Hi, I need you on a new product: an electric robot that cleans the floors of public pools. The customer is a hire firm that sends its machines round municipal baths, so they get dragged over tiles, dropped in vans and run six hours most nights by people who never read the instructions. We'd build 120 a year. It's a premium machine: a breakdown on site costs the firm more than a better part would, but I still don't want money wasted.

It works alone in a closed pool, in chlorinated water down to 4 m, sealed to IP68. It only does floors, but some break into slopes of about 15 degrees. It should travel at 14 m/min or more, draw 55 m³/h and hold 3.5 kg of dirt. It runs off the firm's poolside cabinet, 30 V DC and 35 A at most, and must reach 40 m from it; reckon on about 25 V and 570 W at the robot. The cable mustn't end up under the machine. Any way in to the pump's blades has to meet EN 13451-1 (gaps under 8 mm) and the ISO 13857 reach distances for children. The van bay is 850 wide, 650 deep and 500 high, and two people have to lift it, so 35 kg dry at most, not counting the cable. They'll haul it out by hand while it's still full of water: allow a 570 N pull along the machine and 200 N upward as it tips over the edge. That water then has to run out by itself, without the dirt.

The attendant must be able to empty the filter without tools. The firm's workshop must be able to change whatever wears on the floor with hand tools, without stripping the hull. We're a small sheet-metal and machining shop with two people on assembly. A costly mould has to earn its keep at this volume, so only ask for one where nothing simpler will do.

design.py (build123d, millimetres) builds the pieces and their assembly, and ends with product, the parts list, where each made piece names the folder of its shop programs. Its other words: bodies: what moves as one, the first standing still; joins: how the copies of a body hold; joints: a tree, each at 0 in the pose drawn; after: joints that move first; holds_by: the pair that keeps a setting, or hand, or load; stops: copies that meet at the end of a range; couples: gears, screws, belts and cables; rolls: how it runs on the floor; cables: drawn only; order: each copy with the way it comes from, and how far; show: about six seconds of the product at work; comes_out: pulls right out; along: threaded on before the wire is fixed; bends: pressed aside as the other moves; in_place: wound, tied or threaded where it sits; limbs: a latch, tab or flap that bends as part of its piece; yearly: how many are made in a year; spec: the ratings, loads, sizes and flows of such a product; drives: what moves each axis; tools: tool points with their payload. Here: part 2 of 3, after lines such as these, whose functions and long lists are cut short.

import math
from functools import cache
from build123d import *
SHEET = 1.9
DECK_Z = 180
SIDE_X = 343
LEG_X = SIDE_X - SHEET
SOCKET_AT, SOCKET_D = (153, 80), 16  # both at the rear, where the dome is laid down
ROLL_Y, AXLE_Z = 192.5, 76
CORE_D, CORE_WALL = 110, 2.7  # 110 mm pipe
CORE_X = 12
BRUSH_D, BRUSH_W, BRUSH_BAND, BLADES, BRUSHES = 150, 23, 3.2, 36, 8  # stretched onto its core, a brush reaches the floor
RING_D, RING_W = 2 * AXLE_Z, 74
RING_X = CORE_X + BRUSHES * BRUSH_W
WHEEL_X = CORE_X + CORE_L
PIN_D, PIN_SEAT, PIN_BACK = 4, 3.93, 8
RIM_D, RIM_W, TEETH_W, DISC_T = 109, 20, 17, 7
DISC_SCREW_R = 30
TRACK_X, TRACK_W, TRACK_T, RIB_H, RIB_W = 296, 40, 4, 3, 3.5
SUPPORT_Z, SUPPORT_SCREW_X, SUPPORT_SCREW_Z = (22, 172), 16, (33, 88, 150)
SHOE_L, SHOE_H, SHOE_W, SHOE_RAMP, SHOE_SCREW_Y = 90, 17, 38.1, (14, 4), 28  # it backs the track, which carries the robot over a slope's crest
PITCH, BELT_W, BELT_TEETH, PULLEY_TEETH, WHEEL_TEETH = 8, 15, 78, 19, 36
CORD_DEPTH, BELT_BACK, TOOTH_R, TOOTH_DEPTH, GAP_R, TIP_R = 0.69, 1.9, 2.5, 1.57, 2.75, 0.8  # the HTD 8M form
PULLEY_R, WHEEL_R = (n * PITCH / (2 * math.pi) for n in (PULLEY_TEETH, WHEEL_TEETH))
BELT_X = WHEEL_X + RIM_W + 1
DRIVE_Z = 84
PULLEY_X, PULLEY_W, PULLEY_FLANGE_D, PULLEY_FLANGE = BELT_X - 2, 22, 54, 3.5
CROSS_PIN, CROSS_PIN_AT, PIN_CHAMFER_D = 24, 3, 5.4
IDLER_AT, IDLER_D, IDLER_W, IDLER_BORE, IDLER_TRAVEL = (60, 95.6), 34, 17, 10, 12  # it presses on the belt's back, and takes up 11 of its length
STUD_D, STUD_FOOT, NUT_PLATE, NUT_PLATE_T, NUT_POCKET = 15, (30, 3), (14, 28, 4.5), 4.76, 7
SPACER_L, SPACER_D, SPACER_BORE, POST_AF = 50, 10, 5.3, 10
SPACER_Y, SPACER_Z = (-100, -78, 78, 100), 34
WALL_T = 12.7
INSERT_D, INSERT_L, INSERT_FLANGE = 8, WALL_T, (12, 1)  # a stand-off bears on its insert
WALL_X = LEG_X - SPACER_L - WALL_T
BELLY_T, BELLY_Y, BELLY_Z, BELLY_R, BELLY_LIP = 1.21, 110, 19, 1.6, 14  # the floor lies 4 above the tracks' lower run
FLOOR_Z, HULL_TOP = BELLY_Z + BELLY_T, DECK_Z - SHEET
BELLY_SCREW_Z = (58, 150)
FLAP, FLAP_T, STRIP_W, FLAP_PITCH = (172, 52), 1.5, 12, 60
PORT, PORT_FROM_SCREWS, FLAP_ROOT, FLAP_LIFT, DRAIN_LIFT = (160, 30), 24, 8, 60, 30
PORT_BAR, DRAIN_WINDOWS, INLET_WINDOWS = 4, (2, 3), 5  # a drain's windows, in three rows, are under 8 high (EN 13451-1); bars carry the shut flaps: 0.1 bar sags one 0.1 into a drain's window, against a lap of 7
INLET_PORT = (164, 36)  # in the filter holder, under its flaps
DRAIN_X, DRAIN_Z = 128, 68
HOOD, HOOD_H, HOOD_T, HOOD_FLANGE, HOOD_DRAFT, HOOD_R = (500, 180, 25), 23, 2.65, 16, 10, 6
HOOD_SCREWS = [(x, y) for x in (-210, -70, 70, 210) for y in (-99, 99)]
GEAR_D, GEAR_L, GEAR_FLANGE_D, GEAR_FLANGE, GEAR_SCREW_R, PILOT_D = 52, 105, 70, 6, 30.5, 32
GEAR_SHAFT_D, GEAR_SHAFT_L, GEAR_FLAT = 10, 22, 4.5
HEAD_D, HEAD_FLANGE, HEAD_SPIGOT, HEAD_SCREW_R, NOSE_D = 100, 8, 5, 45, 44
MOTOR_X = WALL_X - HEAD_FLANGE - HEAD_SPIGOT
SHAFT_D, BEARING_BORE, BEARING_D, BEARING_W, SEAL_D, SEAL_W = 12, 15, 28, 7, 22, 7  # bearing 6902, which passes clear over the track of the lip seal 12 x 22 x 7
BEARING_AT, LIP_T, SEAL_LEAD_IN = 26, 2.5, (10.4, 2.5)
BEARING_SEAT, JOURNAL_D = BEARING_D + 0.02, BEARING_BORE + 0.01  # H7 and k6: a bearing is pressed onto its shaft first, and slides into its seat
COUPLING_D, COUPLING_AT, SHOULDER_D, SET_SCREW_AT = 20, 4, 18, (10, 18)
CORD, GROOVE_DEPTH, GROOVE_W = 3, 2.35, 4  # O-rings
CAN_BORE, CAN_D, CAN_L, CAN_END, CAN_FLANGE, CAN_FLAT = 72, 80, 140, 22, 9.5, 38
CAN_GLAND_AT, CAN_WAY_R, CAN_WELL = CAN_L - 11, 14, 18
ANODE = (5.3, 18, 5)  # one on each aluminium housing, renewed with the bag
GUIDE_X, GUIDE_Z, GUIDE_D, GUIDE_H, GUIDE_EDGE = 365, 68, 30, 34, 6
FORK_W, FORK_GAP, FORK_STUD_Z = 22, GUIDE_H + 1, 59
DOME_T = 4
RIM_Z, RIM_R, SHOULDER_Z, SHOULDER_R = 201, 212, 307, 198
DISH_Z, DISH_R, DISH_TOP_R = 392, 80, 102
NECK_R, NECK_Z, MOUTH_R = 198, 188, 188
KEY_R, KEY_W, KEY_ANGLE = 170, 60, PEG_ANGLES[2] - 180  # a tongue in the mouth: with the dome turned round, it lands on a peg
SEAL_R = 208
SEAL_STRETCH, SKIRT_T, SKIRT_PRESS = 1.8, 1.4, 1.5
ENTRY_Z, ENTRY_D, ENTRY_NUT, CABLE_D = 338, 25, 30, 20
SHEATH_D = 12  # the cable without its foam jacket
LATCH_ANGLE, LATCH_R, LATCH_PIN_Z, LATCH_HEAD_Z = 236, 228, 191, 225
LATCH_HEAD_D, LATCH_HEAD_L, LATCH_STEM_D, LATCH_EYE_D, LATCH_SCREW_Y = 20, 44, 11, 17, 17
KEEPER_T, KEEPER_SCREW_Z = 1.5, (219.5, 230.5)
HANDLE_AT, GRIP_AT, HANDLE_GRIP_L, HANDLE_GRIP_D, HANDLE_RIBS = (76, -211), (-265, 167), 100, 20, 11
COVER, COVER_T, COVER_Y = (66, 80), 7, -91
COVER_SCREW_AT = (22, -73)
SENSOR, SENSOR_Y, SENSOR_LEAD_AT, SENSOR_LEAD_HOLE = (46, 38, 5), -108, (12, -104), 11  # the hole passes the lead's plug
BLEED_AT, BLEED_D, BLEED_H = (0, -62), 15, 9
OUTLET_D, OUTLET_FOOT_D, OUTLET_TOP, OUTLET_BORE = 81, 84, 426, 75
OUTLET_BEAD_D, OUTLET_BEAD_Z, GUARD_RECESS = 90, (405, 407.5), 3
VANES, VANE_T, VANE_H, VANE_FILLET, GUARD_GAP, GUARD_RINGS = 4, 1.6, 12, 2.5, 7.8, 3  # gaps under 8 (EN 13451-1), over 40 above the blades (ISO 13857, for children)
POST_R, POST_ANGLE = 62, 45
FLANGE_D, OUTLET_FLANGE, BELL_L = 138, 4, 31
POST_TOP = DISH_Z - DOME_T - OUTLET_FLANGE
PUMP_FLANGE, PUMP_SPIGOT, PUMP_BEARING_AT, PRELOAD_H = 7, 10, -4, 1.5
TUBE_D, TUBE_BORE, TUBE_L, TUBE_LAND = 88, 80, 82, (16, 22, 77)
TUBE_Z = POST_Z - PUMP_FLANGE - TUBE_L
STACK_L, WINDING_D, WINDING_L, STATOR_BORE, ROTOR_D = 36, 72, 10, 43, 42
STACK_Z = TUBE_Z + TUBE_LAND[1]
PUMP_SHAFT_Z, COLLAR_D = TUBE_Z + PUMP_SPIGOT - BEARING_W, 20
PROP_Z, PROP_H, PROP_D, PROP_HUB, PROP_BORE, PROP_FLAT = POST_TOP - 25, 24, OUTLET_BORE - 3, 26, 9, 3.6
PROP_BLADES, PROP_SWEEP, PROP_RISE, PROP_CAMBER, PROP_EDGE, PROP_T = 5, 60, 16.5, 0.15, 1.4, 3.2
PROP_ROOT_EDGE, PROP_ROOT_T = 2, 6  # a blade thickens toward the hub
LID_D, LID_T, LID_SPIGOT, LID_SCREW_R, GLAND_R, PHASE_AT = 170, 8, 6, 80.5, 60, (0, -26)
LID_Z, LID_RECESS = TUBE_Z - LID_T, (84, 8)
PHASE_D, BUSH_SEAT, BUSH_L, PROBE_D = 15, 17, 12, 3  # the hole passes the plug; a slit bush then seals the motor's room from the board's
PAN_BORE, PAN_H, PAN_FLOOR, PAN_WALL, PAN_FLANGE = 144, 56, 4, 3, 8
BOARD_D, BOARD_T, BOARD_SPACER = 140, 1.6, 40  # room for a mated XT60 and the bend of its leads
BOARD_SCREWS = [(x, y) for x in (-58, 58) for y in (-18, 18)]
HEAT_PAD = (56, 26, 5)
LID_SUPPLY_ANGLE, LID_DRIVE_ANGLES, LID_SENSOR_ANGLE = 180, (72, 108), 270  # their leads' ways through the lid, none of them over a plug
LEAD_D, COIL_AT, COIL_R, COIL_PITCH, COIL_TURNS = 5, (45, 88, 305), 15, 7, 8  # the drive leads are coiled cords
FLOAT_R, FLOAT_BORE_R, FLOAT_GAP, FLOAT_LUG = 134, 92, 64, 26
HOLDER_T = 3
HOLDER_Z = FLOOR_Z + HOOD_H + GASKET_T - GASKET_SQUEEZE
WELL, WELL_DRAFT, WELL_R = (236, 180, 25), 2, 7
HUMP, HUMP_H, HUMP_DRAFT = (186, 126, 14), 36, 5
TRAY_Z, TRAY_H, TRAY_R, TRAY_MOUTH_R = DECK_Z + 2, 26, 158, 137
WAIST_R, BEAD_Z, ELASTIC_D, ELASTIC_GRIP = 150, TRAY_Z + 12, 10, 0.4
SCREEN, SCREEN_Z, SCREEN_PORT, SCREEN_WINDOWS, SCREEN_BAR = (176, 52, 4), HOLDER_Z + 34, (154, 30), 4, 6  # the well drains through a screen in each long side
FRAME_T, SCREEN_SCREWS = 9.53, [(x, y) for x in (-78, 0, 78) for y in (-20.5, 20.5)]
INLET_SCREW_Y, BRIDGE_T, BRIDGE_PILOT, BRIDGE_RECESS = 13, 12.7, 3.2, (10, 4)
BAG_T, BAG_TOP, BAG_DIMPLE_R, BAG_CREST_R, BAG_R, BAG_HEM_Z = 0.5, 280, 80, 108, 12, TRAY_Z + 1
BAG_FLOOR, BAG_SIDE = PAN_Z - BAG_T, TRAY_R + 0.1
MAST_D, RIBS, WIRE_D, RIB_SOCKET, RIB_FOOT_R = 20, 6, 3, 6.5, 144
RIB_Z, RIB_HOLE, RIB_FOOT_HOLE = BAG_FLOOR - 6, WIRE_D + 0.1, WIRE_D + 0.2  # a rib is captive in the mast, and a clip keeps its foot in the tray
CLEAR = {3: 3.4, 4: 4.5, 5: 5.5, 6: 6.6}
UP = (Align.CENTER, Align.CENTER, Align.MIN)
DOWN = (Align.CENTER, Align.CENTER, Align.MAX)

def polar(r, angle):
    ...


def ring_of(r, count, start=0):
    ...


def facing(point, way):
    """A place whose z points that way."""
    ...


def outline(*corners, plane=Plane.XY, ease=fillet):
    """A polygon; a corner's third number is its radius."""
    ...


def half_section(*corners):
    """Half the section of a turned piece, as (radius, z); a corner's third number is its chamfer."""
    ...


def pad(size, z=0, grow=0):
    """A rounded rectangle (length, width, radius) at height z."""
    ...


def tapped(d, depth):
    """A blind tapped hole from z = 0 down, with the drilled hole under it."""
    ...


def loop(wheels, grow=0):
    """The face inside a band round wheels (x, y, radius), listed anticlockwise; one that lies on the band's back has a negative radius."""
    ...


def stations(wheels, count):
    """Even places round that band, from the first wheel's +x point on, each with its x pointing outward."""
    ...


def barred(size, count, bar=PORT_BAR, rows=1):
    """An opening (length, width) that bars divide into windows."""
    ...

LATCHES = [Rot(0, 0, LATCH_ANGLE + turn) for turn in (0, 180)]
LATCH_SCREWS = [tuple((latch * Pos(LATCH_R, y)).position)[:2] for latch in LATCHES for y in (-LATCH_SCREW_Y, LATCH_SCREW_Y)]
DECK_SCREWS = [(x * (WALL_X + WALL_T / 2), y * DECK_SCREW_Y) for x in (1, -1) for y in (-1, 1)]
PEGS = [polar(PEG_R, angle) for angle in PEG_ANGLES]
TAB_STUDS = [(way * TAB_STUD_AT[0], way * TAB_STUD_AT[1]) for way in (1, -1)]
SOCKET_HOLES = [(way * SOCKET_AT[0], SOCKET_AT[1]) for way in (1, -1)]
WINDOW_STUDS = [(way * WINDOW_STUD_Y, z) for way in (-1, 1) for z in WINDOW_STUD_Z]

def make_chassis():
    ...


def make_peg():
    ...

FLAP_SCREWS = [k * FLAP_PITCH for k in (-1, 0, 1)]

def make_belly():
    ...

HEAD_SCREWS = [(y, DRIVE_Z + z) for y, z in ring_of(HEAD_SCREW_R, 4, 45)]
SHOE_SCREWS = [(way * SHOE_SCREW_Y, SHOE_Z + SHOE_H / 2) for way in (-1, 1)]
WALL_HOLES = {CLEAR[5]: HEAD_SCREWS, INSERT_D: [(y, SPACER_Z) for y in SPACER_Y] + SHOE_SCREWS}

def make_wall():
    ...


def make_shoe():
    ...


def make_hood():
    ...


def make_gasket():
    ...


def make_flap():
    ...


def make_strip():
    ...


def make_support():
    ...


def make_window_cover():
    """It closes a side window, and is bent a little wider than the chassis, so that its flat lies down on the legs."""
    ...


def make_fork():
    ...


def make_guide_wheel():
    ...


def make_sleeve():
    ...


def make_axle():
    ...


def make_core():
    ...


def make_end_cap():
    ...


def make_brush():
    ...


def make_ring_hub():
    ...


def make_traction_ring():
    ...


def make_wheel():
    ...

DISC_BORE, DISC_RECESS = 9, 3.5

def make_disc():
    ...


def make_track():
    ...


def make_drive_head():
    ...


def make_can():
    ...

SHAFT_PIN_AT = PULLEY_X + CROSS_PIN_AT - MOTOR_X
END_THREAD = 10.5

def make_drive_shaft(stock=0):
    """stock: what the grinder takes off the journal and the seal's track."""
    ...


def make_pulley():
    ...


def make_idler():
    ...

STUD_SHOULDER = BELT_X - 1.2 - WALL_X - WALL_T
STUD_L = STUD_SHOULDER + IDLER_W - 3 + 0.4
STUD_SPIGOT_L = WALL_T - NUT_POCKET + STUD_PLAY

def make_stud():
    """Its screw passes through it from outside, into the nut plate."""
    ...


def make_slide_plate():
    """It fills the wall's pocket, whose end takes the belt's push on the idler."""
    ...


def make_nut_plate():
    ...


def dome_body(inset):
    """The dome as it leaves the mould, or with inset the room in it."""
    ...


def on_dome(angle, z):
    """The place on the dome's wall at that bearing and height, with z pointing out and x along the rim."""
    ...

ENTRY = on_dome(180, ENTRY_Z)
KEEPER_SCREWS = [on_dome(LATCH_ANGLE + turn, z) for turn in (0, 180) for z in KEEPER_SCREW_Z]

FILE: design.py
POSTS = ring_of(POST_R, 4, POST_ANGLE)
COVER_SCREWS = [(way * COVER_SCREW_AT[0], COVER_SCREW_AT[1]) for way in (-1, 1)]
DISH_HOLES = [*((at, CLEAR[5]) for at in [*POSTS, BLEED_AT]), *((at, CLEAR[4]) for at in COVER_SCREWS), (SENSOR_LEAD_AT, SENSOR_LEAD_HOLE)]
OUTLET_HOLE = OUTLET_BEAD_D + 1


def dome_mouth():
    with BuildSketch() as mouth:
        Circle(MOUTH_R)
        with PolarLocations(KEY_R, 1, KEY_ANGLE):
            Rectangle(KEY_W, KEY_W, align=(Align.MIN, Align.CENTER), mode=Mode.SUBTRACT)
        fillet([v for v in mouth.vertices() if math.dist((v.X, v.Y), polar(KEY_R, KEY_ANGLE)) < KEY_W], 5)
    return mouth.sketch


def make_dome():
    with BuildPart() as dome:
        add(dome_body(0))
        add(dome_body(DOME_T), mode=Mode.SUBTRACT)
        extrude(Plane.XY.offset(NECK_Z) * dome_mouth(), 2 * DOME_T, both=True, mode=Mode.SUBTRACT)
        for at, d in DISH_HOLES + [((0, 0), OUTLET_HOLE)]:
            with Locations((*at, DISH_Z)):
                Hole(d / 2, 2 * DOME_T)
        with Locations(ENTRY):
            Hole(ENTRY_D / 2, 2 * DOME_T)
        with Locations(*KEEPER_SCREWS):
            Hole(CLEAR[4] / 2, 2 * DOME_T)
    return dome.part


def make_dome_seal():
    """The ring bears the dome; its thin skirt is bent outward by the deck, and seals there."""
    seat, step, top, skirt = NECK_R - SEAL_STRETCH, NECK_Z - DECK_Z, RIM_Z - DECK_Z - 1, SEAL_R - SKIRT_T
    with BuildPart() as seal:
        revolve(outline((MOUTH_R + 1, 0), (skirt - 5, 0), (skirt - 2, 4), (skirt - 0.6, 4), (skirt, -SKIRT_PRESS), (SEAL_R, -SKIRT_PRESS),
                        (SEAL_R, top, 7), (seat, top, 2), (seat, step, 4), (MOUTH_R + 1, step), plane=Plane.XZ))
    return seal.part


WINDOW_RADII = [OUTLET_BORE / 2 - 0.2 - k * (GUARD_GAP + VANE_T) for k in range(GUARD_RINGS)]


def outlet_window(r):
    """A passage between two vanes of the flow guide, inside that radius."""
    with BuildSketch() as window:
        Circle(r)
        Circle(r - GUARD_GAP, mode=Mode.SUBTRACT)
        with Locations((VANE_T / 2 / math.sin(math.pi / VANES), 0)):
            Polygon((0, 0), polar(OUTLET_D, -180 / VANES), polar(OUTLET_D, 180 / VANES), align=None, mode=Mode.INTERSECT)
        fillet(window.vertices(), VANE_FILLET)
    return window.sketch


def make_outlet():
    bore, foot, bead, top, pilot = OUTLET_BORE / 2, OUTLET_FOOT_D / 2, OUTLET_BEAD_D / 2, OUTLET_TOP - POST_TOP, OUTLET_FLANGE + DOME_T
    guard, (low, high) = top - GUARD_RECESS, (z - POST_TOP for z in OUTLET_BEAD_Z)
    with BuildPart() as outlet:
        revolve(half_section((0, guard), (0, guard - VANE_H), (bore, guard - VANE_H), (bore, 7 - BELL_L), (bore + 4, -BELL_L), (bore + 7, -BELL_L), (bore + 7, 0), (FLANGE_D / 2, 0, 0.5), (FLANGE_D / 2, OUTLET_FLANGE, 0.5),
                             (bead, OUTLET_FLANGE), (bead, pilot), (foot, pilot), (foot, low), (bead, low), (bead, high, 0.5), (OUTLET_D / 2, high), (OUTLET_D / 2, top, 0.5), (bore, top), (bore, guard)))
        with BuildSketch(Plane.XY.offset(guard)):  # the flow guide, which is the propeller's guard too
            with PolarLocations(0, VANES):
                for r in WINDOW_RADII:
                    add(outlet_window(r))
        extrude(amount=-VANE_H, mode=Mode.SUBTRACT)
        with Locations(*POSTS, BLEED_AT):
            Hole(CLEAR[5] / 2)
    return outlet.part


def make_cover():
    with BuildPart() as cover:
        with BuildSketch():
            with Locations((0, COVER_Y)):
                RectangleRounded(*COVER, 8)
        extrude(amount=COVER_T)
        with BuildSketch():  # the detector's pocket and its window
            with Locations((0, SENSOR_Y)):
                RectangleRounded(SENSOR[0] + 0.4, SENSOR[1] + 0.4, 3.5)
            with Locations((0, SENSOR_Y - SENSOR[1] / 2)):
                Rectangle(SENSOR[0] - 14, 12)
        extrude(amount=SENSOR[2], mode=Mode.SUBTRACT)
        for at, d in [(BLEED_AT, CLEAR[5]), *((at, CLEAR[4]) for at in COVER_SCREWS)]:
            with Locations(at):
                Hole(d / 2)
    return cover.part


def make_float():
    with BuildPart() as block:
        with BuildSketch() as plan:
            Circle(FLOAT_R)
            Circle(FLOAT_BORE_R, mode=Mode.SUBTRACT)
            with PolarLocations((POST_R + FLOAT_BORE_R + 10) / 2, len(POSTS), POST_ANGLE):
                SlotCenterToCenter(FLOAT_BORE_R + 10 - POST_R, FLOAT_LUG)
            with Locations((-FLOAT_R, 0)):
                Rectangle(FLOAT_R, FLOAT_GAP, mode=Mode.SUBTRACT)
            fillet([v for v in plan.vertices() if math.hypot(v.X, v.Y) > FLOAT_BORE_R - 1 and v.X < FLOAT_R - 1 and (abs(v.Y) > 1)], 8)
            with Locations(*POSTS, SENSOR_LEAD_AT):
                Circle(12 / 2, mode=Mode.SUBTRACT)
        extrude(amount=SPACER_L)
    return block.part


# ---------------------------------------------------------------- pump and controller

PUMP_SEAL_AT = PUMP_BEARING_AT + BEARING_W + PRELOAD_H + 1  # two seals in a row, with grease between them
PUMP_HEAD_TOP = PUMP_SEAL_AT + 2 * SEAL_W + LIP_T + 2
SPIGOT_R, GROOVE_R, GROOVE_AT = TUBE_BORE / 2 - 0.03, TUBE_BORE / 2 - GROOVE_DEPTH, 3


def make_pump_head():
    seat, lip = PUMP_BEARING_AT + BEARING_W + PRELOAD_H, PUMP_SEAL_AT + 2 * SEAL_W
    with BuildPart() as head:
        revolve(half_section((BEARING_SEAT / 2, -PUMP_SPIGOT, 0.5), (SPIGOT_R, -PUMP_SPIGOT, 0.8), (SPIGOT_R, -GROOVE_AT - GROOVE_W), (GROOVE_R, -GROOVE_AT - GROOVE_W), (GROOVE_R, -GROOVE_AT), (SPIGOT_R, -GROOVE_AT),
                             (SPIGOT_R, 0), (FLANGE_D / 2, 0, 0.5), (FLANGE_D / 2, PUMP_FLANGE, 1), (PROP_HUB, PUMP_FLANGE), (PROP_HUB / 2 + 1, PUMP_HEAD_TOP), (SHAFT_D / 2 + 1, PUMP_HEAD_TOP),
                             (SHAFT_D / 2 + 1, lip), (SEAL_D / 2, lip), (SEAL_D / 2, seat, 0.5), (BEARING_SEAT / 2, seat)))
        with Locations(*POSTS):
            Hole(CLEAR[5] / 2)
    return head.part


def make_pump_tube():
    low, high, land = TUBE_LAND
    with BuildPart() as tube:
        revolve(half_section((TUBE_BORE / 2, 0, 0.8), (TUBE_D / 2, 0, 0.3), (TUBE_D / 2, TUBE_L, 0.3), (TUBE_BORE / 2, TUBE_L, 0.8), (TUBE_BORE / 2, high), (land / 2, high), (land / 2, low), (TUBE_BORE / 2, low)))
    return tube.part


PUMP_UPPER = TUBE_Z + TUBE_L + PUMP_BEARING_AT - PUMP_SHAFT_Z
PUMP_SHAFT_L = PROP_Z + PROP_H - 0.3 - PUMP_SHAFT_Z


def make_pump_shaft(stock=0):
    """stock: what the grinder takes off the journals and the seals' track."""
    journal, track, step = (JOURNAL_D + stock) / 2, (SHAFT_D + stock) / 2, PUMP_UPPER + BEARING_W + 0.5
    collar, prop, end = STACK_Z - PUMP_SHAFT_Z, PROP_Z - PUMP_SHAFT_Z, PROP_BORE / 2 - 0.05
    with BuildPart() as shaft:
        revolve(half_section((0, 0), (journal, 0, 0.5), (journal, BEARING_W), (SHOULDER_D / 2, BEARING_W), (SHOULDER_D / 2, collar - 4), (COLLAR_D / 2, collar - 4), (COLLAR_D / 2, collar), (SHOULDER_D / 2, collar),
                             (SHOULDER_D / 2, PUMP_UPPER, 0.3), (journal, PUMP_UPPER), (journal, step, 0.5), (track, step), (track, prop - SEAL_LEAD_IN[1]), (SEAL_LEAD_IN[0] / 2, prop),
                             (end, prop), (end, PUMP_SHAFT_L, 0.3), (0, PUMP_SHAFT_L)))
        with Locations((0, 0, PUMP_SHAFT_L)):
            add(tapped(4, END_THREAD), mode=Mode.SUBTRACT)
        with Locations((PROP_FLAT, 0, prop)):
            Box(PROP_BORE, PROP_BORE, PROP_H, align=(Align.MIN, Align.CENTER, Align.MIN), mode=Mode.SUBTRACT)
    return shaft.part


def blade_section(along):
    """From the leading edge (0) to the trailing edge (1): left-handed, so that it lifts the water when it turns anticlockwise."""
    face, belly, root = PROP_EDGE + 0.8 + PROP_RISE * along * (1 - PROP_CAMBER * (1 - along)), math.sin(math.pi * along), PROP_HUB / 2 - 2
    root_t, tip_t = PROP_ROOT_EDGE + (PROP_ROOT_T - PROP_ROOT_EDGE) * belly, PROP_EDGE + (PROP_T - PROP_EDGE) * belly
    return Rot(0, 0, -PROP_SWEEP * along) * outline((root, face - root_t), (PROP_D / 2, face - tip_t), (PROP_D / 2, face), (root, face), plane=Plane.XZ)


def make_propeller():
    with BuildPart() as propeller:
        loft([blade_section(k / 6) for k in range(7)])
        blade = propeller.part
        with PolarLocations(0, PROP_BLADES - 1, 360 / PROP_BLADES, 360 - 360 / PROP_BLADES):
            add(blade)
        Cylinder(PROP_HUB / 2, PROP_H, align=UP)
        with BuildSketch():
            Circle(PROP_BORE / 2 + 0.05)
            with Locations((PROP_FLAT + 0.1, 0)):
                Rectangle(PROP_BORE, PROP_BORE, align=(Align.MIN, Align.CENTER), mode=Mode.SUBTRACT)
        extrude(amount=PROP_H, mode=Mode.SUBTRACT)
    return propeller.part


GLANDS = [(polar(GLAND_R, LID_SUPPLY_ANGLE), 20), *((polar(GLAND_R, angle), 12) for angle in (*LID_DRIVE_ANGLES, LID_SENSOR_ANGLE))]
LID_ANODE_AT = (GLAND_R, 0)
LID_SCREWS = ring_of(LID_SCREW_R, 8, 22.5)
ROD_THREAD, BOARD_THREAD = 8.5, 7


def make_lid():
    top, seat = LID_T + PUMP_SPIGOT, PUMP_SHAFT_Z - LID_Z
    groove, recess = LID_T + GROOVE_AT, LID_RECESS[1] - LID_SPIGOT
    with BuildPart() as lid:
        revolve(half_section((0, recess), (LID_RECESS[0] / 2, recess), (LID_RECESS[0] / 2, -LID_SPIGOT, 0.5), (PAN_BORE / 2 - 0.05, -LID_SPIGOT, 0.5), (PAN_BORE / 2 - 0.05, 0),
                             (LID_D / 2, 0, 0.5), (LID_D / 2, LID_T, 0.5), (SPIGOT_R, LID_T), (SPIGOT_R, groove), (GROOVE_R, groove),
                             (GROOVE_R, groove + GROOVE_W), (SPIGOT_R, groove + GROOVE_W), (SPIGOT_R, top, 0.8), (BEARING_SEAT / 2, top, 0.5), (BEARING_SEAT / 2, seat), (SEAL_D / 2, seat), (SEAL_D / 2, seat - 3), (0, seat - 3)))
        for at, d in [*GLANDS, (PHASE_AT, PHASE_D), *((at, 4) for at in LID_SCREWS)]:
            with Locations(at):
                Hole(d / 2)
        with Locations((*PHASE_AT, top)):
            Hole(BUSH_SEAT / 2, BUSH_L)
        with Locations(*((*at, LID_T) for at in [*POSTS, LID_ANODE_AT])):
            add(tapped(5, ROD_THREAD), mode=Mode.SUBTRACT)
        with Locations(*(facing((*at, -LID_SPIGOT), (0, 0, -1)) for at in BOARD_SCREWS)):
            add(tapped(3, BOARD_THREAD), mode=Mode.SUBTRACT)
    return lid.part


def make_pan():
    bore, flange = PAN_BORE / 2, PAN_H - PAN_FLANGE
    with BuildPart() as pan:
        revolve(half_section((0, 0), (bore + PAN_WALL, 0, 2), (bore + PAN_WALL, flange), (LID_D / 2, flange, 0.5), (LID_D / 2, PAN_H, 0.5), (bore + GROOVE_W, PAN_H),
                             (bore + GROOVE_W, PAN_H - GROOVE_DEPTH), (bore, PAN_H - GROOVE_DEPTH, 0.3), (bore, PAN_FLOOR), (0, PAN_FLOOR)))
        with Locations(*LID_SCREWS):
            Hole(CLEAR[4] / 2)
    return pan.part


def make_board():
    with BuildPart() as board:
        Cylinder(BOARD_D / 2, BOARD_T, align=UP)
        with Locations(*BOARD_SCREWS):
            Hole(3.2 / 2)
    return board.part


# ---------------------------------------------------------------- filter

HUMP_TOP = HOLDER_Z + HUMP_H
INLET_SCREWS = [(x, way * INLET_SCREW_Y) for way in (1, -1) for x in FLAP_SCREWS]
WELL_SIDE = Pos(0, WELL[1] / 2 + (SCREEN_Z - HOLDER_Z) * math.tan(math.radians(WELL_DRAFT)), SCREEN_Z) * Rot(90 - WELL_DRAFT, 0, 0)  # z points into the well
WELL_SIDES = [Rot(0, 0, turn) * WELL_SIDE for turn in (0, 180)]


@cache
def holder_body(inset):
    """The filter holder as it leaves the mould, or with inset the room in it."""
    well, hump = (math.tan(math.radians(a)) for a in (WELL_DRAFT, HUMP_DRAFT))
    floor, tray, top = HOLDER_Z + inset, TRAY_Z + inset, TRAY_Z + TRAY_H - inset
    level = lambda part, z: [e for e in part.edges() if abs(e.bounding_box().min.Z - z) < 1e-3 and abs(e.bounding_box().max.Z - z) < 1e-3]
    with BuildPart() as body:
        loft([pad(WELL, floor, -inset), pad(WELL, tray, -inset + well * (TRAY_Z - HOLDER_Z))], ruled=True)
        loft([pad(HUMP, floor, inset), pad(HUMP, HUMP_TOP + inset, inset - hump * HUMP_H)], ruled=True, mode=Mode.SUBTRACT)
        fillet(level(body, HUMP_TOP + inset), 3 + inset)
        fillet(level(body, floor), WELL_R - inset)
        revolve(outline((0, tray), (WAIST_R - inset, tray, 4 - inset), (WAIST_R - inset, BEAD_Z + inset, 3 + inset), (TRAY_R - inset, BEAD_Z + inset, 4 - inset),
                        (TRAY_R - inset, top, 6 - inset), (0, top), plane=Plane.XZ))  # the bag's elastic lies under the bead
        fillet([e for e in level(body, tray) if e.geom_type == GeomType.LINE or e.radius < 100], 1.5 + inset)
    return body.part


def make_holder():
    with BuildPart() as holder:
        add(holder_body(0))
        add(holder_body(HOLDER_T), mode=Mode.SUBTRACT)
        with Locations((0, 0, TRAY_Z + TRAY_H)):
            Hole(TRAY_MOUTH_R, 2 * HOLDER_T)
            with PolarLocations(RIB_FOOT_R, RIBS):
                Hole(RIB_FOOT_HOLE / 2, 2 * HOLDER_T)
        with BuildSketch(Plane.XY.offset(HUMP_TOP)):
            with Locations(*((0, way * (INLET_SCREW_Y + PORT_FROM_SCREWS)) for way in (1, -1))):
                add(barred(INLET_PORT, INLET_WINDOWS))
            with Locations(*INLET_SCREWS):
                Circle(CLEAR[4] / 2)
        extrude(amount=2 * HOLDER_T, both=True, mode=Mode.SUBTRACT)
        for way in (1, -1):
            extrude(Pos(0, way * WELL[1] / 2, SCREEN_Z) * (Plane.XZ * barred(SCREEN_PORT, SCREEN_WINDOWS, SCREEN_BAR)), 2 * HOLDER_T, both=True, mode=Mode.SUBTRACT)
        with Locations(*(side * Pos(*at) for side in WELL_SIDES for at in SCREEN_SCREWS)):
            Cylinder(CLEAR[4] / 2, 4 * HOLDER_T, mode=Mode.SUBTRACT)
    return holder.part


def make_screen():
    with BuildPart() as screen:
        extrude(pad(SCREEN), BAG_T)
        with Locations(*SCREEN_SCREWS):
            Hole(CLEAR[4] / 2)
    return screen.part


def make_screen_frame():
    with BuildPart() as frame:
        extrude(pad(SCREEN), FRAME_T)
        extrude(barred(SCREEN_PORT, SCREEN_WINDOWS, SCREEN_BAR), FRAME_T, mode=Mode.SUBTRACT)
        with Locations(*SCREEN_SCREWS):
            Hole(BRIDGE_PILOT / 2)
    return frame.part


BRIDGE = (FLAP[0], 2 * INLET_SCREW_Y + STRIP_W, 4)


def make_bridge():
    """It clamps both inlet flaps and carries the mast."""
    with BuildPart() as bridge:
        extrude(pad(BRIDGE), BRIDGE_T)
        with Locations(*INLET_SCREWS):
            Hole(BRIDGE_PILOT / 2)
        with Locations(facing((0, 0, 0), (0, 0, -1))):
            CounterBoreHole(CLEAR[5] / 2, BRIDGE_RECESS[0] / 2, BRIDGE_RECESS[1])
    return bridge.part


INLET_Z = HUMP_TOP + HOLDER_T
MAST_Z = INLET_Z + FLAP_T + BRIDGE_T
MAST_L, MAST_THREAD = BAG_FLOOR - MAST_Z, 15


def make_mast():
    with BuildPart() as mast:
        revolve(half_section((0, 0), (MAST_D / 2, 0, 0.5), (MAST_D / 2, MAST_L, 1), (0, MAST_L)))
        with Locations(facing((0, 0, 0), (0, 0, -1))):
            add(tapped(5, MAST_THREAD), mode=Mode.SUBTRACT)
        for way in ring_of(1, RIBS)[:RIBS // 2]:
            with Locations(facing((0, 0, RIB_Z - MAST_Z), (*way, 0))):
                Cylinder(RIB_HOLE / 2, 2 * MAST_D, mode=Mode.SUBTRACT)
    return mast.part


RIB_BEND = BAG_R - WIRE_D / 2
RIB_PATH = [(MAST_D / 2 - RIB_SOCKET, RIB_Z), (BAG_DIMPLE_R + 3, RIB_Z), (BAG_CREST_R + 3, BAG_TOP - WIRE_D / 2), (RIB_FOOT_R, BAG_TOP - WIRE_D / 2), (RIB_FOOT_R, TRAY_Z + TRAY_H - HOLDER_T - 5)]


def make_rib():
    with BuildPart() as rib:
        with BuildLine(Plane.XZ) as path:
            FilletPolyline(*RIB_PATH, radius=RIB_BEND)
        with BuildSketch(Plane((RIB_PATH[0][0], 0, RIB_Z), z_dir=(1, 0, 0))):
            Circle(WIRE_D / 2)
        sweep(path=path.line)
    return rib.part


def bag_body(grow):
    """The shape that the bag takes over its ribs and, under the tray's bead, round the elastic: inside or outside."""
    lean = math.atan2(BAG_CREST_R - BAG_DIMPLE_R, BAG_TOP - BAG_FLOOR)
    shift, waist, hem_r = grow * (1 / math.cos(lean) - math.tan(lean)), WAIST_R + grow, 3.5 - grow
    with BuildPart() as body:
        revolve(outline((0, BAG_HEM_Z - 6), (BAG_SIDE, BAG_HEM_Z - 6), (BAG_SIDE, BAG_HEM_Z - BAG_T + grow), (waist, BAG_HEM_Z - BAG_T + grow, hem_r), (waist, BEAD_Z - grow, hem_r),
                        (BAG_SIDE + grow, BEAD_Z - grow, 4 + grow), (BAG_SIDE + grow, BAG_TOP + grow, BAG_R + grow), (BAG_CREST_R - shift, BAG_TOP + grow, BAG_R + grow),
                        (BAG_DIMPLE_R - shift, BAG_FLOOR + grow, 8 - grow), (0, BAG_FLOOR + grow), plane=Plane.XZ))
    return body.part


def make_bag():
    with BuildPart() as bag:
        add(bag_body(BAG_T))
        add(bag_body(0), mode=Mode.SUBTRACT)
    return bag.part


# ---------------------------------------------------------------- bought parts

BUTTON = {4: (7.6, 2.2, 2.5), 5: (9.5, 2.75, 3), 6: (10.5, 3.3, 4)}
CAP = {3: (5.5, 2.5), 4: (7, 3), 5: (8.5, 4)}
NUT = {4: (7, 3.2, 5), 5: (8, 4.7, 6.2), 6: (10, 5.2, 7)}
WIDE_WASHER = {4: (4.3, 12, 1), 5: (5.3, 15, 1.2)}
TAPPING = {4.2: (8, 3.4), 4.8: (9.1, 3.9)}


def hexagon(across, z=0):
    with BuildSketch() as sketch:
        RegularPolygon(across / 2, 6, major_radius=False)
    return Plane.XY.offset(z) * sketch.sketch


@cache
def make_button_screw(d, length):
    across, high, key = BUTTON[d]
    with BuildPart() as screw:
        revolve(half_section((0, -length), (d / 2, -length, d / 10), (d / 2, 0), (across / 2, 0), (across / 2, 0.15 * high), (0.38 * across, 0.65 * high), (0.22 * across, high), (0, high)))
        extrude(hexagon(key, high), -0.7 * high, mode=Mode.SUBTRACT)
    return screw.part


@cache
def make_cap_screw(d, length):
    across, key = CAP[d]
    with BuildPart() as screw:
        revolve(half_section((0, -length), (d / 2, -length, d / 10), (d / 2, 0), (across / 2, 0), (across / 2, d, d / 10), (0, d)))
        extrude(hexagon(key, d), -0.55 * d, mode=Mode.SUBTRACT)
    return screw.part


@cache
def make_tapping_screw(d, length):
    across, high = TAPPING[d]
    with BuildPart() as screw:
        revolve(half_section((0, -length), (0.1 * d, -length), (d / 2, 0.8 * d - length), (d / 2, 0), (across / 2, 0), (across / 2, high, 0.4 * high), (0, high)))
        with Locations((0, 0, high), Location((0, 0, high), 90)):
            Box(d, 0.2 * d, 0.5 * high, align=DOWN, mode=Mode.SUBTRACT)
    return screw.part


@cache
def make_lock_nut(d):
    across, high, whole = NUT[d]
    with BuildPart() as nut:
        extrude(hexagon(across), high)
        Cylinder(0.46 * across, whole, align=UP)
        Hole(d / 2)
    return nut.part


@cache
def make_ring(bore, outside, high):
    """Washers, bearing rings and lip seals."""
    with BuildPart() as ring:
        Cylinder(outside / 2, high, align=UP)
        Hole(bore / 2)
    return ring.part


@cache
def make_pin(d, length, align=UP):
    """Dowels, set screws and threaded rod."""
    with BuildPart() as pin:
        Cylinder(d / 2, length, align=align)
        chamfer(pin.edges().filter_by(GeomType.CIRCLE), d / 10)
    return pin.part


@cache
def make_clinch_stud(d, length):
    with BuildPart() as stud:
        revolve(half_section((0, 0), (d / 2, 0), (d / 2, length, d / 10), (0, length)))
    return stud.part


@cache
def make_o_ring(bore, cord=CORD):
    with BuildPart() as ring:
        Torus((bore + cord) / 2, cord / 2)
    return ring.part


POST_THREAD = 20


def make_post():
    with BuildPart() as post:
        extrude(hexagon(POST_AF), SPACER_L)
        with Locations((0, 0, SPACER_L), facing((0, 0, 0), (0, 0, -1))):
            Hole(5 / 2, POST_THREAD)
    return post.part


def make_insert():
    across, high = INSERT_FLANGE
    with BuildPart() as insert:
        revolve(half_section((5 / 2, -high), (across / 2, -high), (across / 2, 0), (INSERT_D / 2 + 0.04, 0), (INSERT_D / 2 + 0.04, INSERT_L, 0.5), (5 / 2, INSERT_L)))
    return insert.part


def make_board_spacer():
    with BuildPart() as spacer:
        extrude(hexagon(5.5), BOARD_SPACER)
        Cylinder(3 / 2, BOARD_SPACER + 5, align=UP)
        Cylinder(3 / 2, 8, align=UP, mode=Mode.SUBTRACT)
    return spacer.part


GLAND_SIZES = {12: (15, 22, 8, LEAD_D, LEAD_D), ENTRY_D: (29, 36, 13, SHEATH_D, CABLE_D)}  # across flats, height, thread, cable inside and outside
GLAND_STEP = 6


@cache
def make_gland(d):
    across, high, thread, inside, outside = GLAND_SIZES[d]
    with BuildPart() as gland:
        revolve(half_section((0, -thread), (d / 2, -thread), (d / 2, 0), (0.45 * across, 0), (0.45 * across, GLAND_STEP), (across / 2, GLAND_STEP), (across / 2, high, 0.12 * across), (0, high)))
        extrude(hexagon(across), 3.5)
        Hole(inside / 2)
        with Locations((0, 0, high)):
            Hole(outside / 2, high - GLAND_STEP)
    return gland.part


LID_PLUGS = {20: (24, 17, 23, 45), 12: (15, 8, 10, 32)}  # by thread: the socket across its flats and its boss, the plug across and its top
LID_SOCKET_THREAD, LID_SOCKET_HEX, LID_SOCKET_H = 8, 4, 14


def make_lid_socket(d):
    across, boss = LID_PLUGS[d][:2]
    with BuildPart() as socket:
        Cylinder(d / 2, LID_SOCKET_THREAD, align=DOWN)
        extrude(hexagon(across), LID_SOCKET_HEX)
        Cylinder(boss / 2, LID_SOCKET_H, align=UP)
    return socket.part


def make_lid_plug(d):
    _, boss, across, top = LID_PLUGS[d]
    with BuildPart() as plug:
        revolve(half_section((boss / 2, LID_SOCKET_HEX), (across / 2, LID_SOCKET_HEX), (across / 2, top, across / 6), (0, top), (0, LID_SOCKET_H), (boss / 2, LID_SOCKET_H)))
    return plug.part


PROBE_WAY, *PHASE_WAYS = ring_of(4, 4, 90)
PROBE_L = 16


def make_bush():
    with BuildPart() as bush:
        Cylinder(BUSH_SEAT / 2 + 0.8, BUSH_L, align=DOWN)  # drawn at its free size
        with Locations(PROBE_WAY, *PHASE_WAYS):
            Hole(PROBE_D / 2 - 0.1)
    return bush.part


BLEED_L = 25


def make_bleed_screw():
    with BuildPart() as screw:
        revolve(half_section((0.75, -BLEED_L), (5 / 2, -BLEED_L, 0.5), (5 / 2, 0), (BLEED_D / 2, 0), (BLEED_D / 2, BLEED_H, 2), (0.75, BLEED_H)))
    return screw.part


@cache
def make_thin_nut(d, across, high):
    with BuildPart() as nut:
        extrude(hexagon(across), high)
        Hole(d / 2)
    return nut.part


def make_gearmotor():
    with BuildPart() as motor:
        revolve(half_section((0, -GEAR_L), (GEAR_D / 2 - 1, -GEAR_L, 2), (GEAR_D / 2 - 1, -GEAR_L / 2), (GEAR_D / 2, -GEAR_L / 2), (GEAR_D / 2, -GEAR_FLANGE), (GEAR_FLANGE_D / 2, -GEAR_FLANGE), (GEAR_FLANGE_D / 2, 0),
                             (PILOT_D / 2 - 0.02, 0), (PILOT_D / 2 - 0.02, 2.5), (GEAR_SHAFT_D / 2 + 0.03, 2.5), (GEAR_SHAFT_D / 2 + 0.03, -20), (0, -20)))
        with PolarLocations(GEAR_SCREW_R, 4, 45):
            Hole(CLEAR[4] / 2)
    return motor.part


def make_gearmotor_shaft():
    with BuildPart() as shaft:
        revolve(half_section((0, -19.9), (GEAR_SHAFT_D / 2 - 0.01, -19.9), (GEAR_SHAFT_D / 2 - 0.01, GEAR_SHAFT_L, 0.5), (0, GEAR_SHAFT_L)))
        with Locations((GEAR_FLAT, 0, 6)):
            Box(GEAR_SHAFT_D, GEAR_SHAFT_D, GEAR_SHAFT_L, align=(Align.MIN, Align.CENTER, Align.MIN), mode=Mode.SUBTRACT)
    return shaft.part


BELT_WHEELS = [(ROLL_Y, AXLE_Z, WHEEL_R), (*IDLER_AT, -IDLER_D / 2 - BELT_BACK), (0, DRIVE_Z, PULLEY_R)]
BELT_PLACES = stations(BELT_WHEELS, BELT_TEETH)
PULLEY_TURN = min((math.degrees(math.atan2(p.position.Y - DRIVE_Z, p.position.X)) % 360 for p in BELT_PLACES), key=lambda a: abs(a - 180))


def make_belt():
    with BuildPart() as belt:
        with BuildSketch():
            add(loop(BELT_WHEELS, BELT_BACK))
            add(loop(BELT_WHEELS, -CORD_DEPTH), mode=Mode.SUBTRACT)
            with Locations(*(place * Pos(-TOOTH_DEPTH, 0) for place in BELT_PLACES)):
                Circle(TOOTH_R)
        extrude(amount=BELT_W)
    return belt.part


def make_stator():
    with BuildPart() as stator:
        revolve(half_section((STATOR_BORE / 2, 0), (STATOR_BORE / 2 + 2, 0), (STATOR_BORE / 2 + 2, -WINDING_L, 2), (WINDING_D / 2, -WINDING_L, 2), (WINDING_D / 2, 0), (TUBE_BORE / 2 - 0.02, 0), (TUBE_BORE / 2 - 0.02, STACK_L),
                             (WINDING_D / 2, STACK_L), (WINDING_D / 2, STACK_L + WINDING_L, 2), (STATOR_BORE / 2 + 2, STACK_L + WINDING_L, 2), (STATOR_BORE / 2 + 2, STACK_L), (STATOR_BORE / 2, STACK_L)))
    return stator.part


def make_heat_pad():
    with BuildPart() as block:
        Box(*HEAT_PAD, align=DOWN)
    return block.part


def make_sensor():
    with BuildPart() as sensor:
        extrude(pad((*SENSOR[:2], 4)), SENSOR[2])
    return sensor.part


PLUG_L, SOCKET_L, SOCKET_THREAD = 40, 16, 7


def make_socket():
    with BuildPart() as socket:
        revolve(half_section((0, -SOCKET_L), (7, -SOCKET_L), (7, -3), (10, -3), (10, 0), (SOCKET_D / 2, 0), (SOCKET_D / 2, SOCKET_THREAD), (7, SOCKET_THREAD), (7, 16), (0, 16)))
    return socket.part


def make_plug():
    with BuildPart() as plug:
        revolve(half_section((7, SOCKET_THREAD), (9.5, SOCKET_THREAD), (9.5, 20), (8, 22), (8, PLUG_L, 3), (0, PLUG_L), (0, 16), (7, 16)))
    return plug.part


LATCH_PIN, LATCH_HEAD, LATCH_W, LATCH_PLATE = LATCH_PIN_Z - DECK_Z, LATCH_HEAD_Z - DECK_Z, 15, 2


def make_latch_base():
    with BuildPart() as base:
        extrude(pad((18, 2 * LATCH_SCREW_Y + 12, 5)), LATCH_PLATE)
        cheek = outline((-8, 1), (8, 1), (8, LATCH_PIN + 7, 7), (-8, LATCH_PIN + 7, 7), plane=Plane.XZ)
        for way in (1, -1):
            extrude(Pos(0, way * (LATCH_W / 2 + 1.3)) * cheek, 1, both=True)
        with Locations((0, 0, LATCH_PIN)):
            Cylinder(5 / 2, LATCH_W + 6, rotation=(90, 0, 0))
        with Locations((0, LATCH_SCREW_Y), (0, -LATCH_SCREW_Y)):
            Hole(CLEAR[4] / 2)
    return base.part


def make_latch():
    with BuildPart() as latch:
        with Locations((0, 0, LATCH_HEAD)):
            Cylinder(LATCH_HEAD_D / 2, LATCH_HEAD_L, rotation=(90, 0, 0))
        fillet(latch.edges().filter_by(GeomType.CIRCLE), LATCH_HEAD_D / 2 - 2)
        with Locations((0, 0, LATCH_PIN)):
            Cylinder(LATCH_STEM_D / 2, LATCH_HEAD - LATCH_PIN, align=UP)
            Cylinder(LATCH_EYE_D / 2, LATCH_W, rotation=(90, 0, 0))
            Cylinder(5.1 / 2, LATCH_W, rotation=(90, 0, 0), mode=Mode.SUBTRACT)
    return latch.part


def make_keeper():
    wall = lambda z: math.hypot(*tuple(on_dome(0, z + DECK_Z).position)[:2]) - LATCH_R
    seat, top = LATCH_HEAD - LATCH_HEAD_D / 2 + 0.3, KEEPER_SCREW_Z[1] + 5 - DECK_Z
    with BuildPart() as keeper:
        extrude(outline((wall(top), top), (wall(seat - KEEPER_T), seat - KEEPER_T), (4, seat - KEEPER_T), (7.6, seat), (7, seat + 1.3), (3.6, seat),
                        (wall(seat) + KEEPER_T, seat), (wall(top) + KEEPER_T, top), plane=Plane.XZ), 11, both=True)
        with Locations((-LATCH_STEM_D / 2 - 1, 0, seat)):
            Box(20, LATCH_STEM_D + 1.5, 12, align=(Align.MIN, Align.CENTER, Align.CENTER), mode=Mode.SUBTRACT)
        with Locations(*(Pos(-LATCH_R, 0, -DECK_Z) * on_dome(0, z) for z in KEEPER_SCREW_Z)):
            Cylinder(CLEAR[4] / 2, 6, mode=Mode.SUBTRACT)
    return keeper.part


STRAP_T, STRAP_CAP_T, STRAP_ANGLE = 4, 3, 12
STRAP_PAD, STRAP_PAD_AT, STRAP_BUSH = (25, 24, 7), -1.5, 9  # the screw clamps the cap's bush


@cache
def make_handle():
    (x, y), (grip_y, grip_z), half = HANDLE_AT, (GRIP_AT[0], GRIP_AT[1] - DECK_Z), HANDLE_GRIP_L / 2
    strap = [((x - 2, y - 10, STRAP_T / 2), (-0.2, -1, 0), 11, 1.9), ((x - 4, y - 19, STRAP_T / 2), (-0.2, -1, 0), 14, 1.9), ((x - 9, y - 35, -1), (-0.35, -1, -0.35), 12, 3),
             ((half + 8, grip_y + 5, grip_z + 4), (-0.8, -0.7, -0.4), 7.5, 5), ((half - 4, grip_y, grip_z), (-1, 0, 0), 6.5, 6)]
    with BuildPart() as handle:
        loft([Face(Wire([Edge.make_ellipse(wide, high, Plane(at, (-way[1], way[0], 0), way))])) for at, way, wide, high in strap])
        with BuildSketch():
            with Locations(Location((x, y), 90 - STRAP_ANGLE)):
                with Locations((STRAP_PAD_AT, 0)):
                    RectangleRounded(*STRAP_PAD)
                Circle(STRAP_BUSH / 2, mode=Mode.SUBTRACT)
        extrude(amount=STRAP_T)
        mirror(about=Plane.YZ)
        step = HANDLE_GRIP_L / HANDLE_RIBS
        ribs = [(HANDLE_GRIP_D / 2 - drop - 3 * abs(2 * (k + 0.5) / HANDLE_RIBS - 1) ** 3, step * (k + part) - half) for k in range(HANDLE_RIBS) for part, drop in ((0.1, 2), (0.3, 0), (0.7, 0), (0.9, 2))]
        revolve(Pos(0, grip_y, grip_z) * outline((-half, 0), *((along, r) for r, along in ribs), (half, 0)), Axis((0, grip_y, grip_z), (1, 0, 0)))
    return handle.part


def make_handle_cap():
    with BuildPart() as cap:
        extrude(Pos(STRAP_PAD_AT, 0) * pad(STRAP_PAD, 0, -1), STRAP_CAP_T)
        fillet(cap.edges().group_by(Axis.Z)[-1], 2)
        Cylinder(STRAP_BUSH / 2, STRAP_T, align=DOWN)
        Hole(CLEAR[6] / 2)
    return cap.part


KNOT_AT, KNOT_WAY, KNOT_L = (-HANDLE_GRIP_L / 2 - 1, GRIP_AT[0], GRIP_AT[1] + 2), (-1, -0.35, -0.4), 36

def make_knot():
    turns = [(0, 0), (9, 0), (12, 4), (11, 8), (13, 12), (12, 17), (13, 21), (11, 27), (5, KNOT_L), (0, KNOT_L)]
    with BuildPart() as knot:
        add(facing(KNOT_AT, KNOT_WAY) * Solid.revolve(outline(*((*p, 2.5) if 1 < k < 8 else p for k, p in enumerate(turns)), plane=Plane.XZ).face(), 360, Axis.Z))
        add(Pos(0, 0, DECK_Z) * make_handle(), mode=Mode.SUBTRACT)
    return Pos(0, 0, 0) * knot.part.solids().sort_by(SortBy.VOLUME)[-1]


# ---------------------------------------------------------------- places

SIDES = [Rot(0, 0, 0), Rot(0, 0, 180)]  # the left side is the right side turned round
FLIP = Rot(180, 0, 0)


def across(x, y=0, z=0):
    """A place on the right side whose z points outward, along +x."""
    return Pos(x, y, z) * Location(Plane.YZ)


def both(*places):
    return [side * place for side in SIDES for place in places]


DRIVE = across(MOTOR_X, 0, DRIVE_Z)
DRIVE_SHAFT = DRIVE * Rot(0, 0, PULLEY_TURN)
CANS = [side * DRIVE * Pos(0, 0, HEAD_SPIGOT) * side for side in SIDES]  # both glands point to the rear
ROLLERS = both(across(0, ROLL_Y, AXLE_Z), across(0, -ROLL_Y, AXLE_Z) * Rot(0, 0, 180))
BRUSH_PLACES = [Pos(0, 0, x) * Rot(0, 0, k % 2 * 180 / BLADES) for k, x in enumerate([CORE_X + k * BRUSH_W for k in range(BRUSHES)] + [RING_X + RING_W])]
FORKS = both(*(Pos(SIDE_X, y, GUIDE_Z) for y in (ROLL_Y, -ROLL_Y)))
GUIDES = [fork * Pos(GUIDE_X - SIDE_X, 0) for fork in FORKS]
STUDS = both(across(WALL_X + WALL_T, *IDLER_AT))
DRAINS = both(*(Location(Plane((x, BELLY_Y, DRAIN_Z), (1, 0, 0), (0, 1, 0))) for x in (-DRAIN_X, DRAIN_X)))
INLETS = both(Pos(0, INLET_SCREW_Y, INLET_Z))
LATCH_FEET = [latch * Pos(LATCH_R, 0, DECK_Z) for latch in LATCHES]
SOCKETS = [Pos(*at, HULL_TOP) for at in SOCKET_HOLES]
SPACERS = both(*(across(WALL_X + WALL_T, y, SPACER_Z) for y in SPACER_Y))
WINDOW_FIXINGS = both(*(across(LEG_X, *at) for at in WINDOW_STUDS))
HEAD_WASHERS = both(*(across(WALL_X + WALL_T, *at) for at in HEAD_SCREWS if at != HEAD_SCREWS[1]))
ANODES = both(across(WALL_X + WALL_T, *HEAD_SCREWS[1])) + [Pos(*LID_ANODE_AT, TUBE_Z)]
SUPPLY_SOCKET, *LID_GLANDS, SENSOR_SOCKET = (Pos(*at, TUBE_Z) for at, _ in GLANDS)
BUSH = Pos(*PHASE_AT, TUBE_Z + PUMP_SPIGOT)
RIB_PLACES = [Rot(0, 0, 360 * k / RIBS) for k in range(RIBS)]
ROD_L = 110
ROD_TOP = TUBE_Z - ROD_THREAD + 1.5 + ROD_L

if __name__ == "__main__":
    button, cap_screw, nut = make_button_screw, make_cap_screw, make_lock_nut
    wall, flap, strip, support, peg, axle, spacer = make_wall(), make_flap(), make_strip(), make_support(), make_peg(), make_axle(), make_ring(SPACER_BORE, SPACER_D, SPACER_L)
    core, end_cap, brush, traction_ring, wheel, disc, track, belt = make_core(), make_end_cap(), make_brush(), make_traction_ring(), make_wheel(), make_disc(), make_track(), make_belt()
    drive_head, can, drive_shaft, pulley, idler, stud = make_drive_head(), make_can(), make_drive_shaft(), make_pulley(), make_idler(), make_stud()
    gearmotor, gearmotor_shaft, fork, guide_wheel, sleeve, rib = make_gearmotor(), make_gearmotor_shaft(), make_fork(), make_guide_wheel(), make_sleeve(), make_rib()
    latch_base, latch, keeper, handle_cap, socket, plug, board_spacer = make_latch_base(), make_latch(), make_keeper(), make_handle_cap(), make_socket(), make_plug(), make_board_spacer()
    shoe, insert, nut_plate, ring_hub, screen, screen_frame, post = make_shoe(), make_insert(), make_nut_plate(), make_ring_hub(), make_screen(), make_screen_frame(), make_post()
    slide_plate, window_cover = make_slide_plate(), make_window_cover()
    bearing_places = both(DRIVE * Pos(0, 0, BEARING_AT)) + [Pos(0, 0, PUMP_SHAFT_Z + z) for z in (0, PUMP_UPPER)]
    seal_places = both(DRIVE * Pos(0, 0, BEARING_AT + BEARING_W + 1)) + [Pos(0, 0, TUBE_Z + TUBE_L + PUMP_SEAL_AT + k * SEAL_W) for k in range(2)]
    assembly = Compound(children=[
        Location() * make_belly(),  # Belly-1
        Location() * make_chassis(),  # Chassis-1
        *[place * wall for place in both(across(WALL_X))],  # Wall
        *[place * make_tapping_screw(4.8, 19) for place in both(*(facing((WALL_X + WALL_T / 2, way * BELLY_Y, z), (0, way, 0)) for way in (1, -1) for z in BELLY_SCREW_Z))],  # Belly screw
        *[Pos(*at, DECK_Z) * make_tapping_screw(4.8, 19) for at in DECK_SCREWS],  # Deck screw
        *[place * spacer for place in SPACERS],  # Spacer
        *[place * insert for place in both(*(across(WALL_X, *at) for at in WALL_HOLES[INSERT_D]))],  # Wall insert
        *[place * Pos(0, 0, SPACER_L + SHEET) * button(5, 60) for place in SPACERS],  # Leg screw
        *[place * shoe for place in both(across(WALL_X + WALL_T))],  # Track shoe
        *[place * button(5, 50) for place in both(*(across(WALL_X + WALL_T + SHOE_W, *at) for at in SHOE_SCREWS))],  # Shoe screw
        Pos(0, 0, FLOOR_Z) * make_hood(),  # Hood-1
        *[Pos(*at, BELLY_Z) * make_clinch_stud(4, 10) for at in HOOD_SCREWS],  # Hood screw
        *[Pos(*at, FLOOR_Z + HOOD_T) * nut(4) for at in HOOD_SCREWS],  # Hood nut
        Pos(0, 0, FLOOR_Z + HOOD_H) * make_gasket(),  # Gasket-1
        *[place * flap for place in DRAINS + INLETS],  # Flap
        *[place * Pos(0, 0, FLAP_T) * strip for place in DRAINS],  # Clamp strip
        *[place * Pos(x, 0, FLAP_T + SHEET) * button(4, 12) for place in DRAINS for x in FLAP_SCREWS],  # Flap screw
        *[place * Pos(x, 0, -BELLY_T) * FLIP * nut(4) for place in DRAINS for x in FLAP_SCREWS],  # Flap nut
        *[side * support for side in SIDES],  # Centre support
        *[place * button(5, 10) for place in both(*(facing((SUPPORT_SCREW_X, BELLY_Y + SHEET, z), (0, 1, 0)) for z in SUPPORT_SCREW_Z))],  # Support screw
        *[place * nut(5) for place in both(*(facing((SUPPORT_SCREW_X, BELLY_Y - BELLY_T, z), (0, -1, 0)) for z in SUPPORT_SCREW_Z))],  # Support nut
        *[Pos(*at, HULL_TOP - SHEET) * make_clinch_stud(5, 12) for at in TAB_STUDS],  # Tab stud
        *[Pos(*at, DECK_Z) * nut(5) for at in TAB_STUDS],  # Tab nut
        *[Pos(*at, DECK_Z) * peg for at in PEGS],  # Dome peg
        *[Pos(*at, HULL_TOP) * make_clinch_stud(6, 20) for at in PEGS],  # Peg screw
        *[place * axle for place in both(across(0, ROLL_Y, AXLE_Z))],  # Axle
        *[place * Pos(0, 0, CORE_X) * core for place in ROLLERS],  # Roller core
        *[place * Pos(0, 0, CORE_X) * end_cap for place in ROLLERS],  # End cap
        *[place * step * brush for place in ROLLERS for step in BRUSH_PLACES],  # Brush ring
        *[place * Pos(0, 0, RING_X) * ring_hub for place in ROLLERS],  # Ring hub
        *[place * Pos(0, 0, RING_X) * traction_ring for place in ROLLERS],  # Traction ring
        *[place * Pos(0, 0, WHEEL_X) * wheel for place in ROLLERS],  # Wheel
        *[place * facing((way * (CORE_D / 2 - 8.3), 0, WHEEL_X - PIN_BACK), (way, 0, 0)) * make_pin(PIN_D, 8) for place in ROLLERS for way in (1, -1)],  # Core pin
        *[place * Pos(0, 0, WHEEL_X + RIM_W + TEETH_W) * disc for place in ROLLERS],  # Wheel disc
        *[place * Pos(*at, WHEEL_X + RIM_W + TEETH_W + DISC_T - DISC_RECESS) * make_tapping_screw(4.2, 16) for place in ROLLERS for at in ring_of(DISC_SCREW_R, 3)],  # Disc screw
        *[place * track for place in both(across(TRACK_X, 0, AXLE_Z))],  # Track
        *[place * belt for place in both(across(BELT_X))],  # Belt
        *[place * drive_head for place in both(DRIVE)],  # Drive head
        *[place * Pos(0, 0, WIDE_WASHER[5][2]) * button(5, 25) for place in HEAD_WASHERS],  # Head screw
        *[place * make_ring(*ANODE) for place in ANODES],  # Anode
        *[place * Pos(0, 0, ANODE[2]) * button(5, 25) for place in ANODES[:2]],  # Anode screw
        ANODES[2] * Pos(0, 0, ANODE[2]) * button(5, 12),  # Lid screw-1
        *[place * gearmotor for place in both(DRIVE)],  # Gearmotor
        *[place * gearmotor_shaft for place in both(DRIVE_SHAFT)],  # Gearmotor shaft
        *[place * cap_screw(4, 12) for place in both(*(DRIVE * Pos(*at, -GEAR_FLANGE) * FLIP for at in ring_of(GEAR_SCREW_R, 4, 45)))],  # Motor screw
        *[place * drive_shaft for place in both(DRIVE_SHAFT)],  # Drive shaft
        *[place * make_pin(5, 6, DOWN) for place in both(*(DRIVE_SHAFT * facing((GEAR_FLAT + 6, 0, z), (1, 0, 0)) for z in SET_SCREW_AT))],  # Set screw
        *[place * make_ring(19.3, BEARING_D, BEARING_W) for place in bearing_places],  # Outer ring
        *[place * make_ring(BEARING_BORE, 19.2, BEARING_W) for place in bearing_places],  # Inner ring
        bearing_places[3] * Pos(0, 0, BEARING_W) * make_ring(22.5, 27.5, PRELOAD_H),  # Wave washer-1
        *[place * make_ring(SHAFT_D - 0.3, SEAL_D, SEAL_W) for place in seal_places],  # Lip seal
        *[place * can for place in CANS],  # Motor can
        *[place * Pos(0, 0, -GROOVE_DEPTH / 2) * make_o_ring(CAN_BORE) for place in CANS],  # Can O-ring
        *[place * Pos(*at, -CAN_FLANGE) * FLIP * cap_screw(4, 16) for place in CANS for at in ring_of(HEAD_SCREW_R, 4)],  # Can screw
        *[place * make_gland(12) for place in [place * facing((CAN_FLAT, 0, -CAN_GLAND_AT), (1, 0, 0)) for place in CANS] + LID_GLANDS],  # Lead gland
        *[place * make_pin(PIN_D, CROSS_PIN) for place in both(DRIVE_SHAFT * facing((-CROSS_PIN / 2, 0, SHAFT_PIN_AT), (1, 0, 0)))],  # Cross pin
        *[place * pulley for place in both(DRIVE_SHAFT * Pos(0, 0, PULLEY_X - MOTOR_X))],  # Drive pulley
        *[place * make_ring(*WIDE_WASHER[5]) for place in both(across(PULLEY_X + PULLEY_W, 0, DRIVE_Z)) + [place * Pos(0, 0, STUD_L) for place in STUDS] + HEAD_WASHERS],  # Wide washer
        *[place * button(5, 10) for place in both(across(PULLEY_X + PULLEY_W + WIDE_WASHER[5][2], 0, DRIVE_Z))],  # End screw
        *[place * stud for place in STUDS],  # Idler stud
        *[place * Pos(0, 0, STUD_L + WIDE_WASHER[5][2]) * button(5, 55) for place in STUDS],  # Stud screw
        *[place * Pos(0, 0, -STUD_SPIGOT_L - NUT_PLATE_T) * slide_plate for place in STUDS],  # Slide plate
        *[place * Pos(0, 0, -STUD_SPIGOT_L - 2 * NUT_PLATE_T) * nut_plate for place in STUDS],  # Nut plate
        *[place * Pos(0, 0, STUD_SHOULDER + 0.2) * idler for place in STUDS],  # Idler
        *[place * fork for place in FORKS],  # Guide fork
        *[place * across(SHEET, 0, AXLE_Z - GUIDE_Z) * button(6, 16) for place in FORKS],  # Axle screw
        *[place * across(-SHEET, 0, FORK_STUD_Z - GUIDE_Z) * make_clinch_stud(4, 8) for place in FORKS],  # Fork stud
        *[place * across(SHEET, 0, FORK_STUD_Z - GUIDE_Z) * make_thin_nut(4, *NUT[4][:2]) for place in FORKS],  # Fork nut
        *[side * window_cover for side in SIDES],  # Window cover
        *[place * make_clinch_stud(4, 8) for place in WINDOW_FIXINGS],  # Window stud
        *[place * Pos(0, 0, SHEET + BELLY_T) * make_thin_nut(4, *NUT[4][:2]) for place in WINDOW_FIXINGS],  # Window nut
        *[place * Pos(0, 0, -FORK_GAP / 2) * sleeve for place in GUIDES],  # Guide sleeve
        *[place * Pos(0, 0, -GUIDE_H / 2) * guide_wheel for place in GUIDES],  # Guide wheel
        *[place * Pos(0, 0, -FORK_GAP / 2 - SHEET) * FLIP * button(5, 45) for place in GUIDES],  # Guide bolt
        *[place * Pos(0, 0, FORK_GAP / 2 + SHEET) * nut(5) for place in GUIDES],  # Guide nut
        *[place * latch_base for place in LATCH_FEET],  # Latch base
        *[place * latch for place in LATCH_FEET],  # Latch
        *[Pos(*at, DECK_Z + LATCH_PLATE) * button(4, 10) for at in LATCH_SCREWS],  # Latch screw
        *[Pos(*at, HULL_TOP) * FLIP * nut(4) for at in LATCH_SCREWS],  # Latch nut
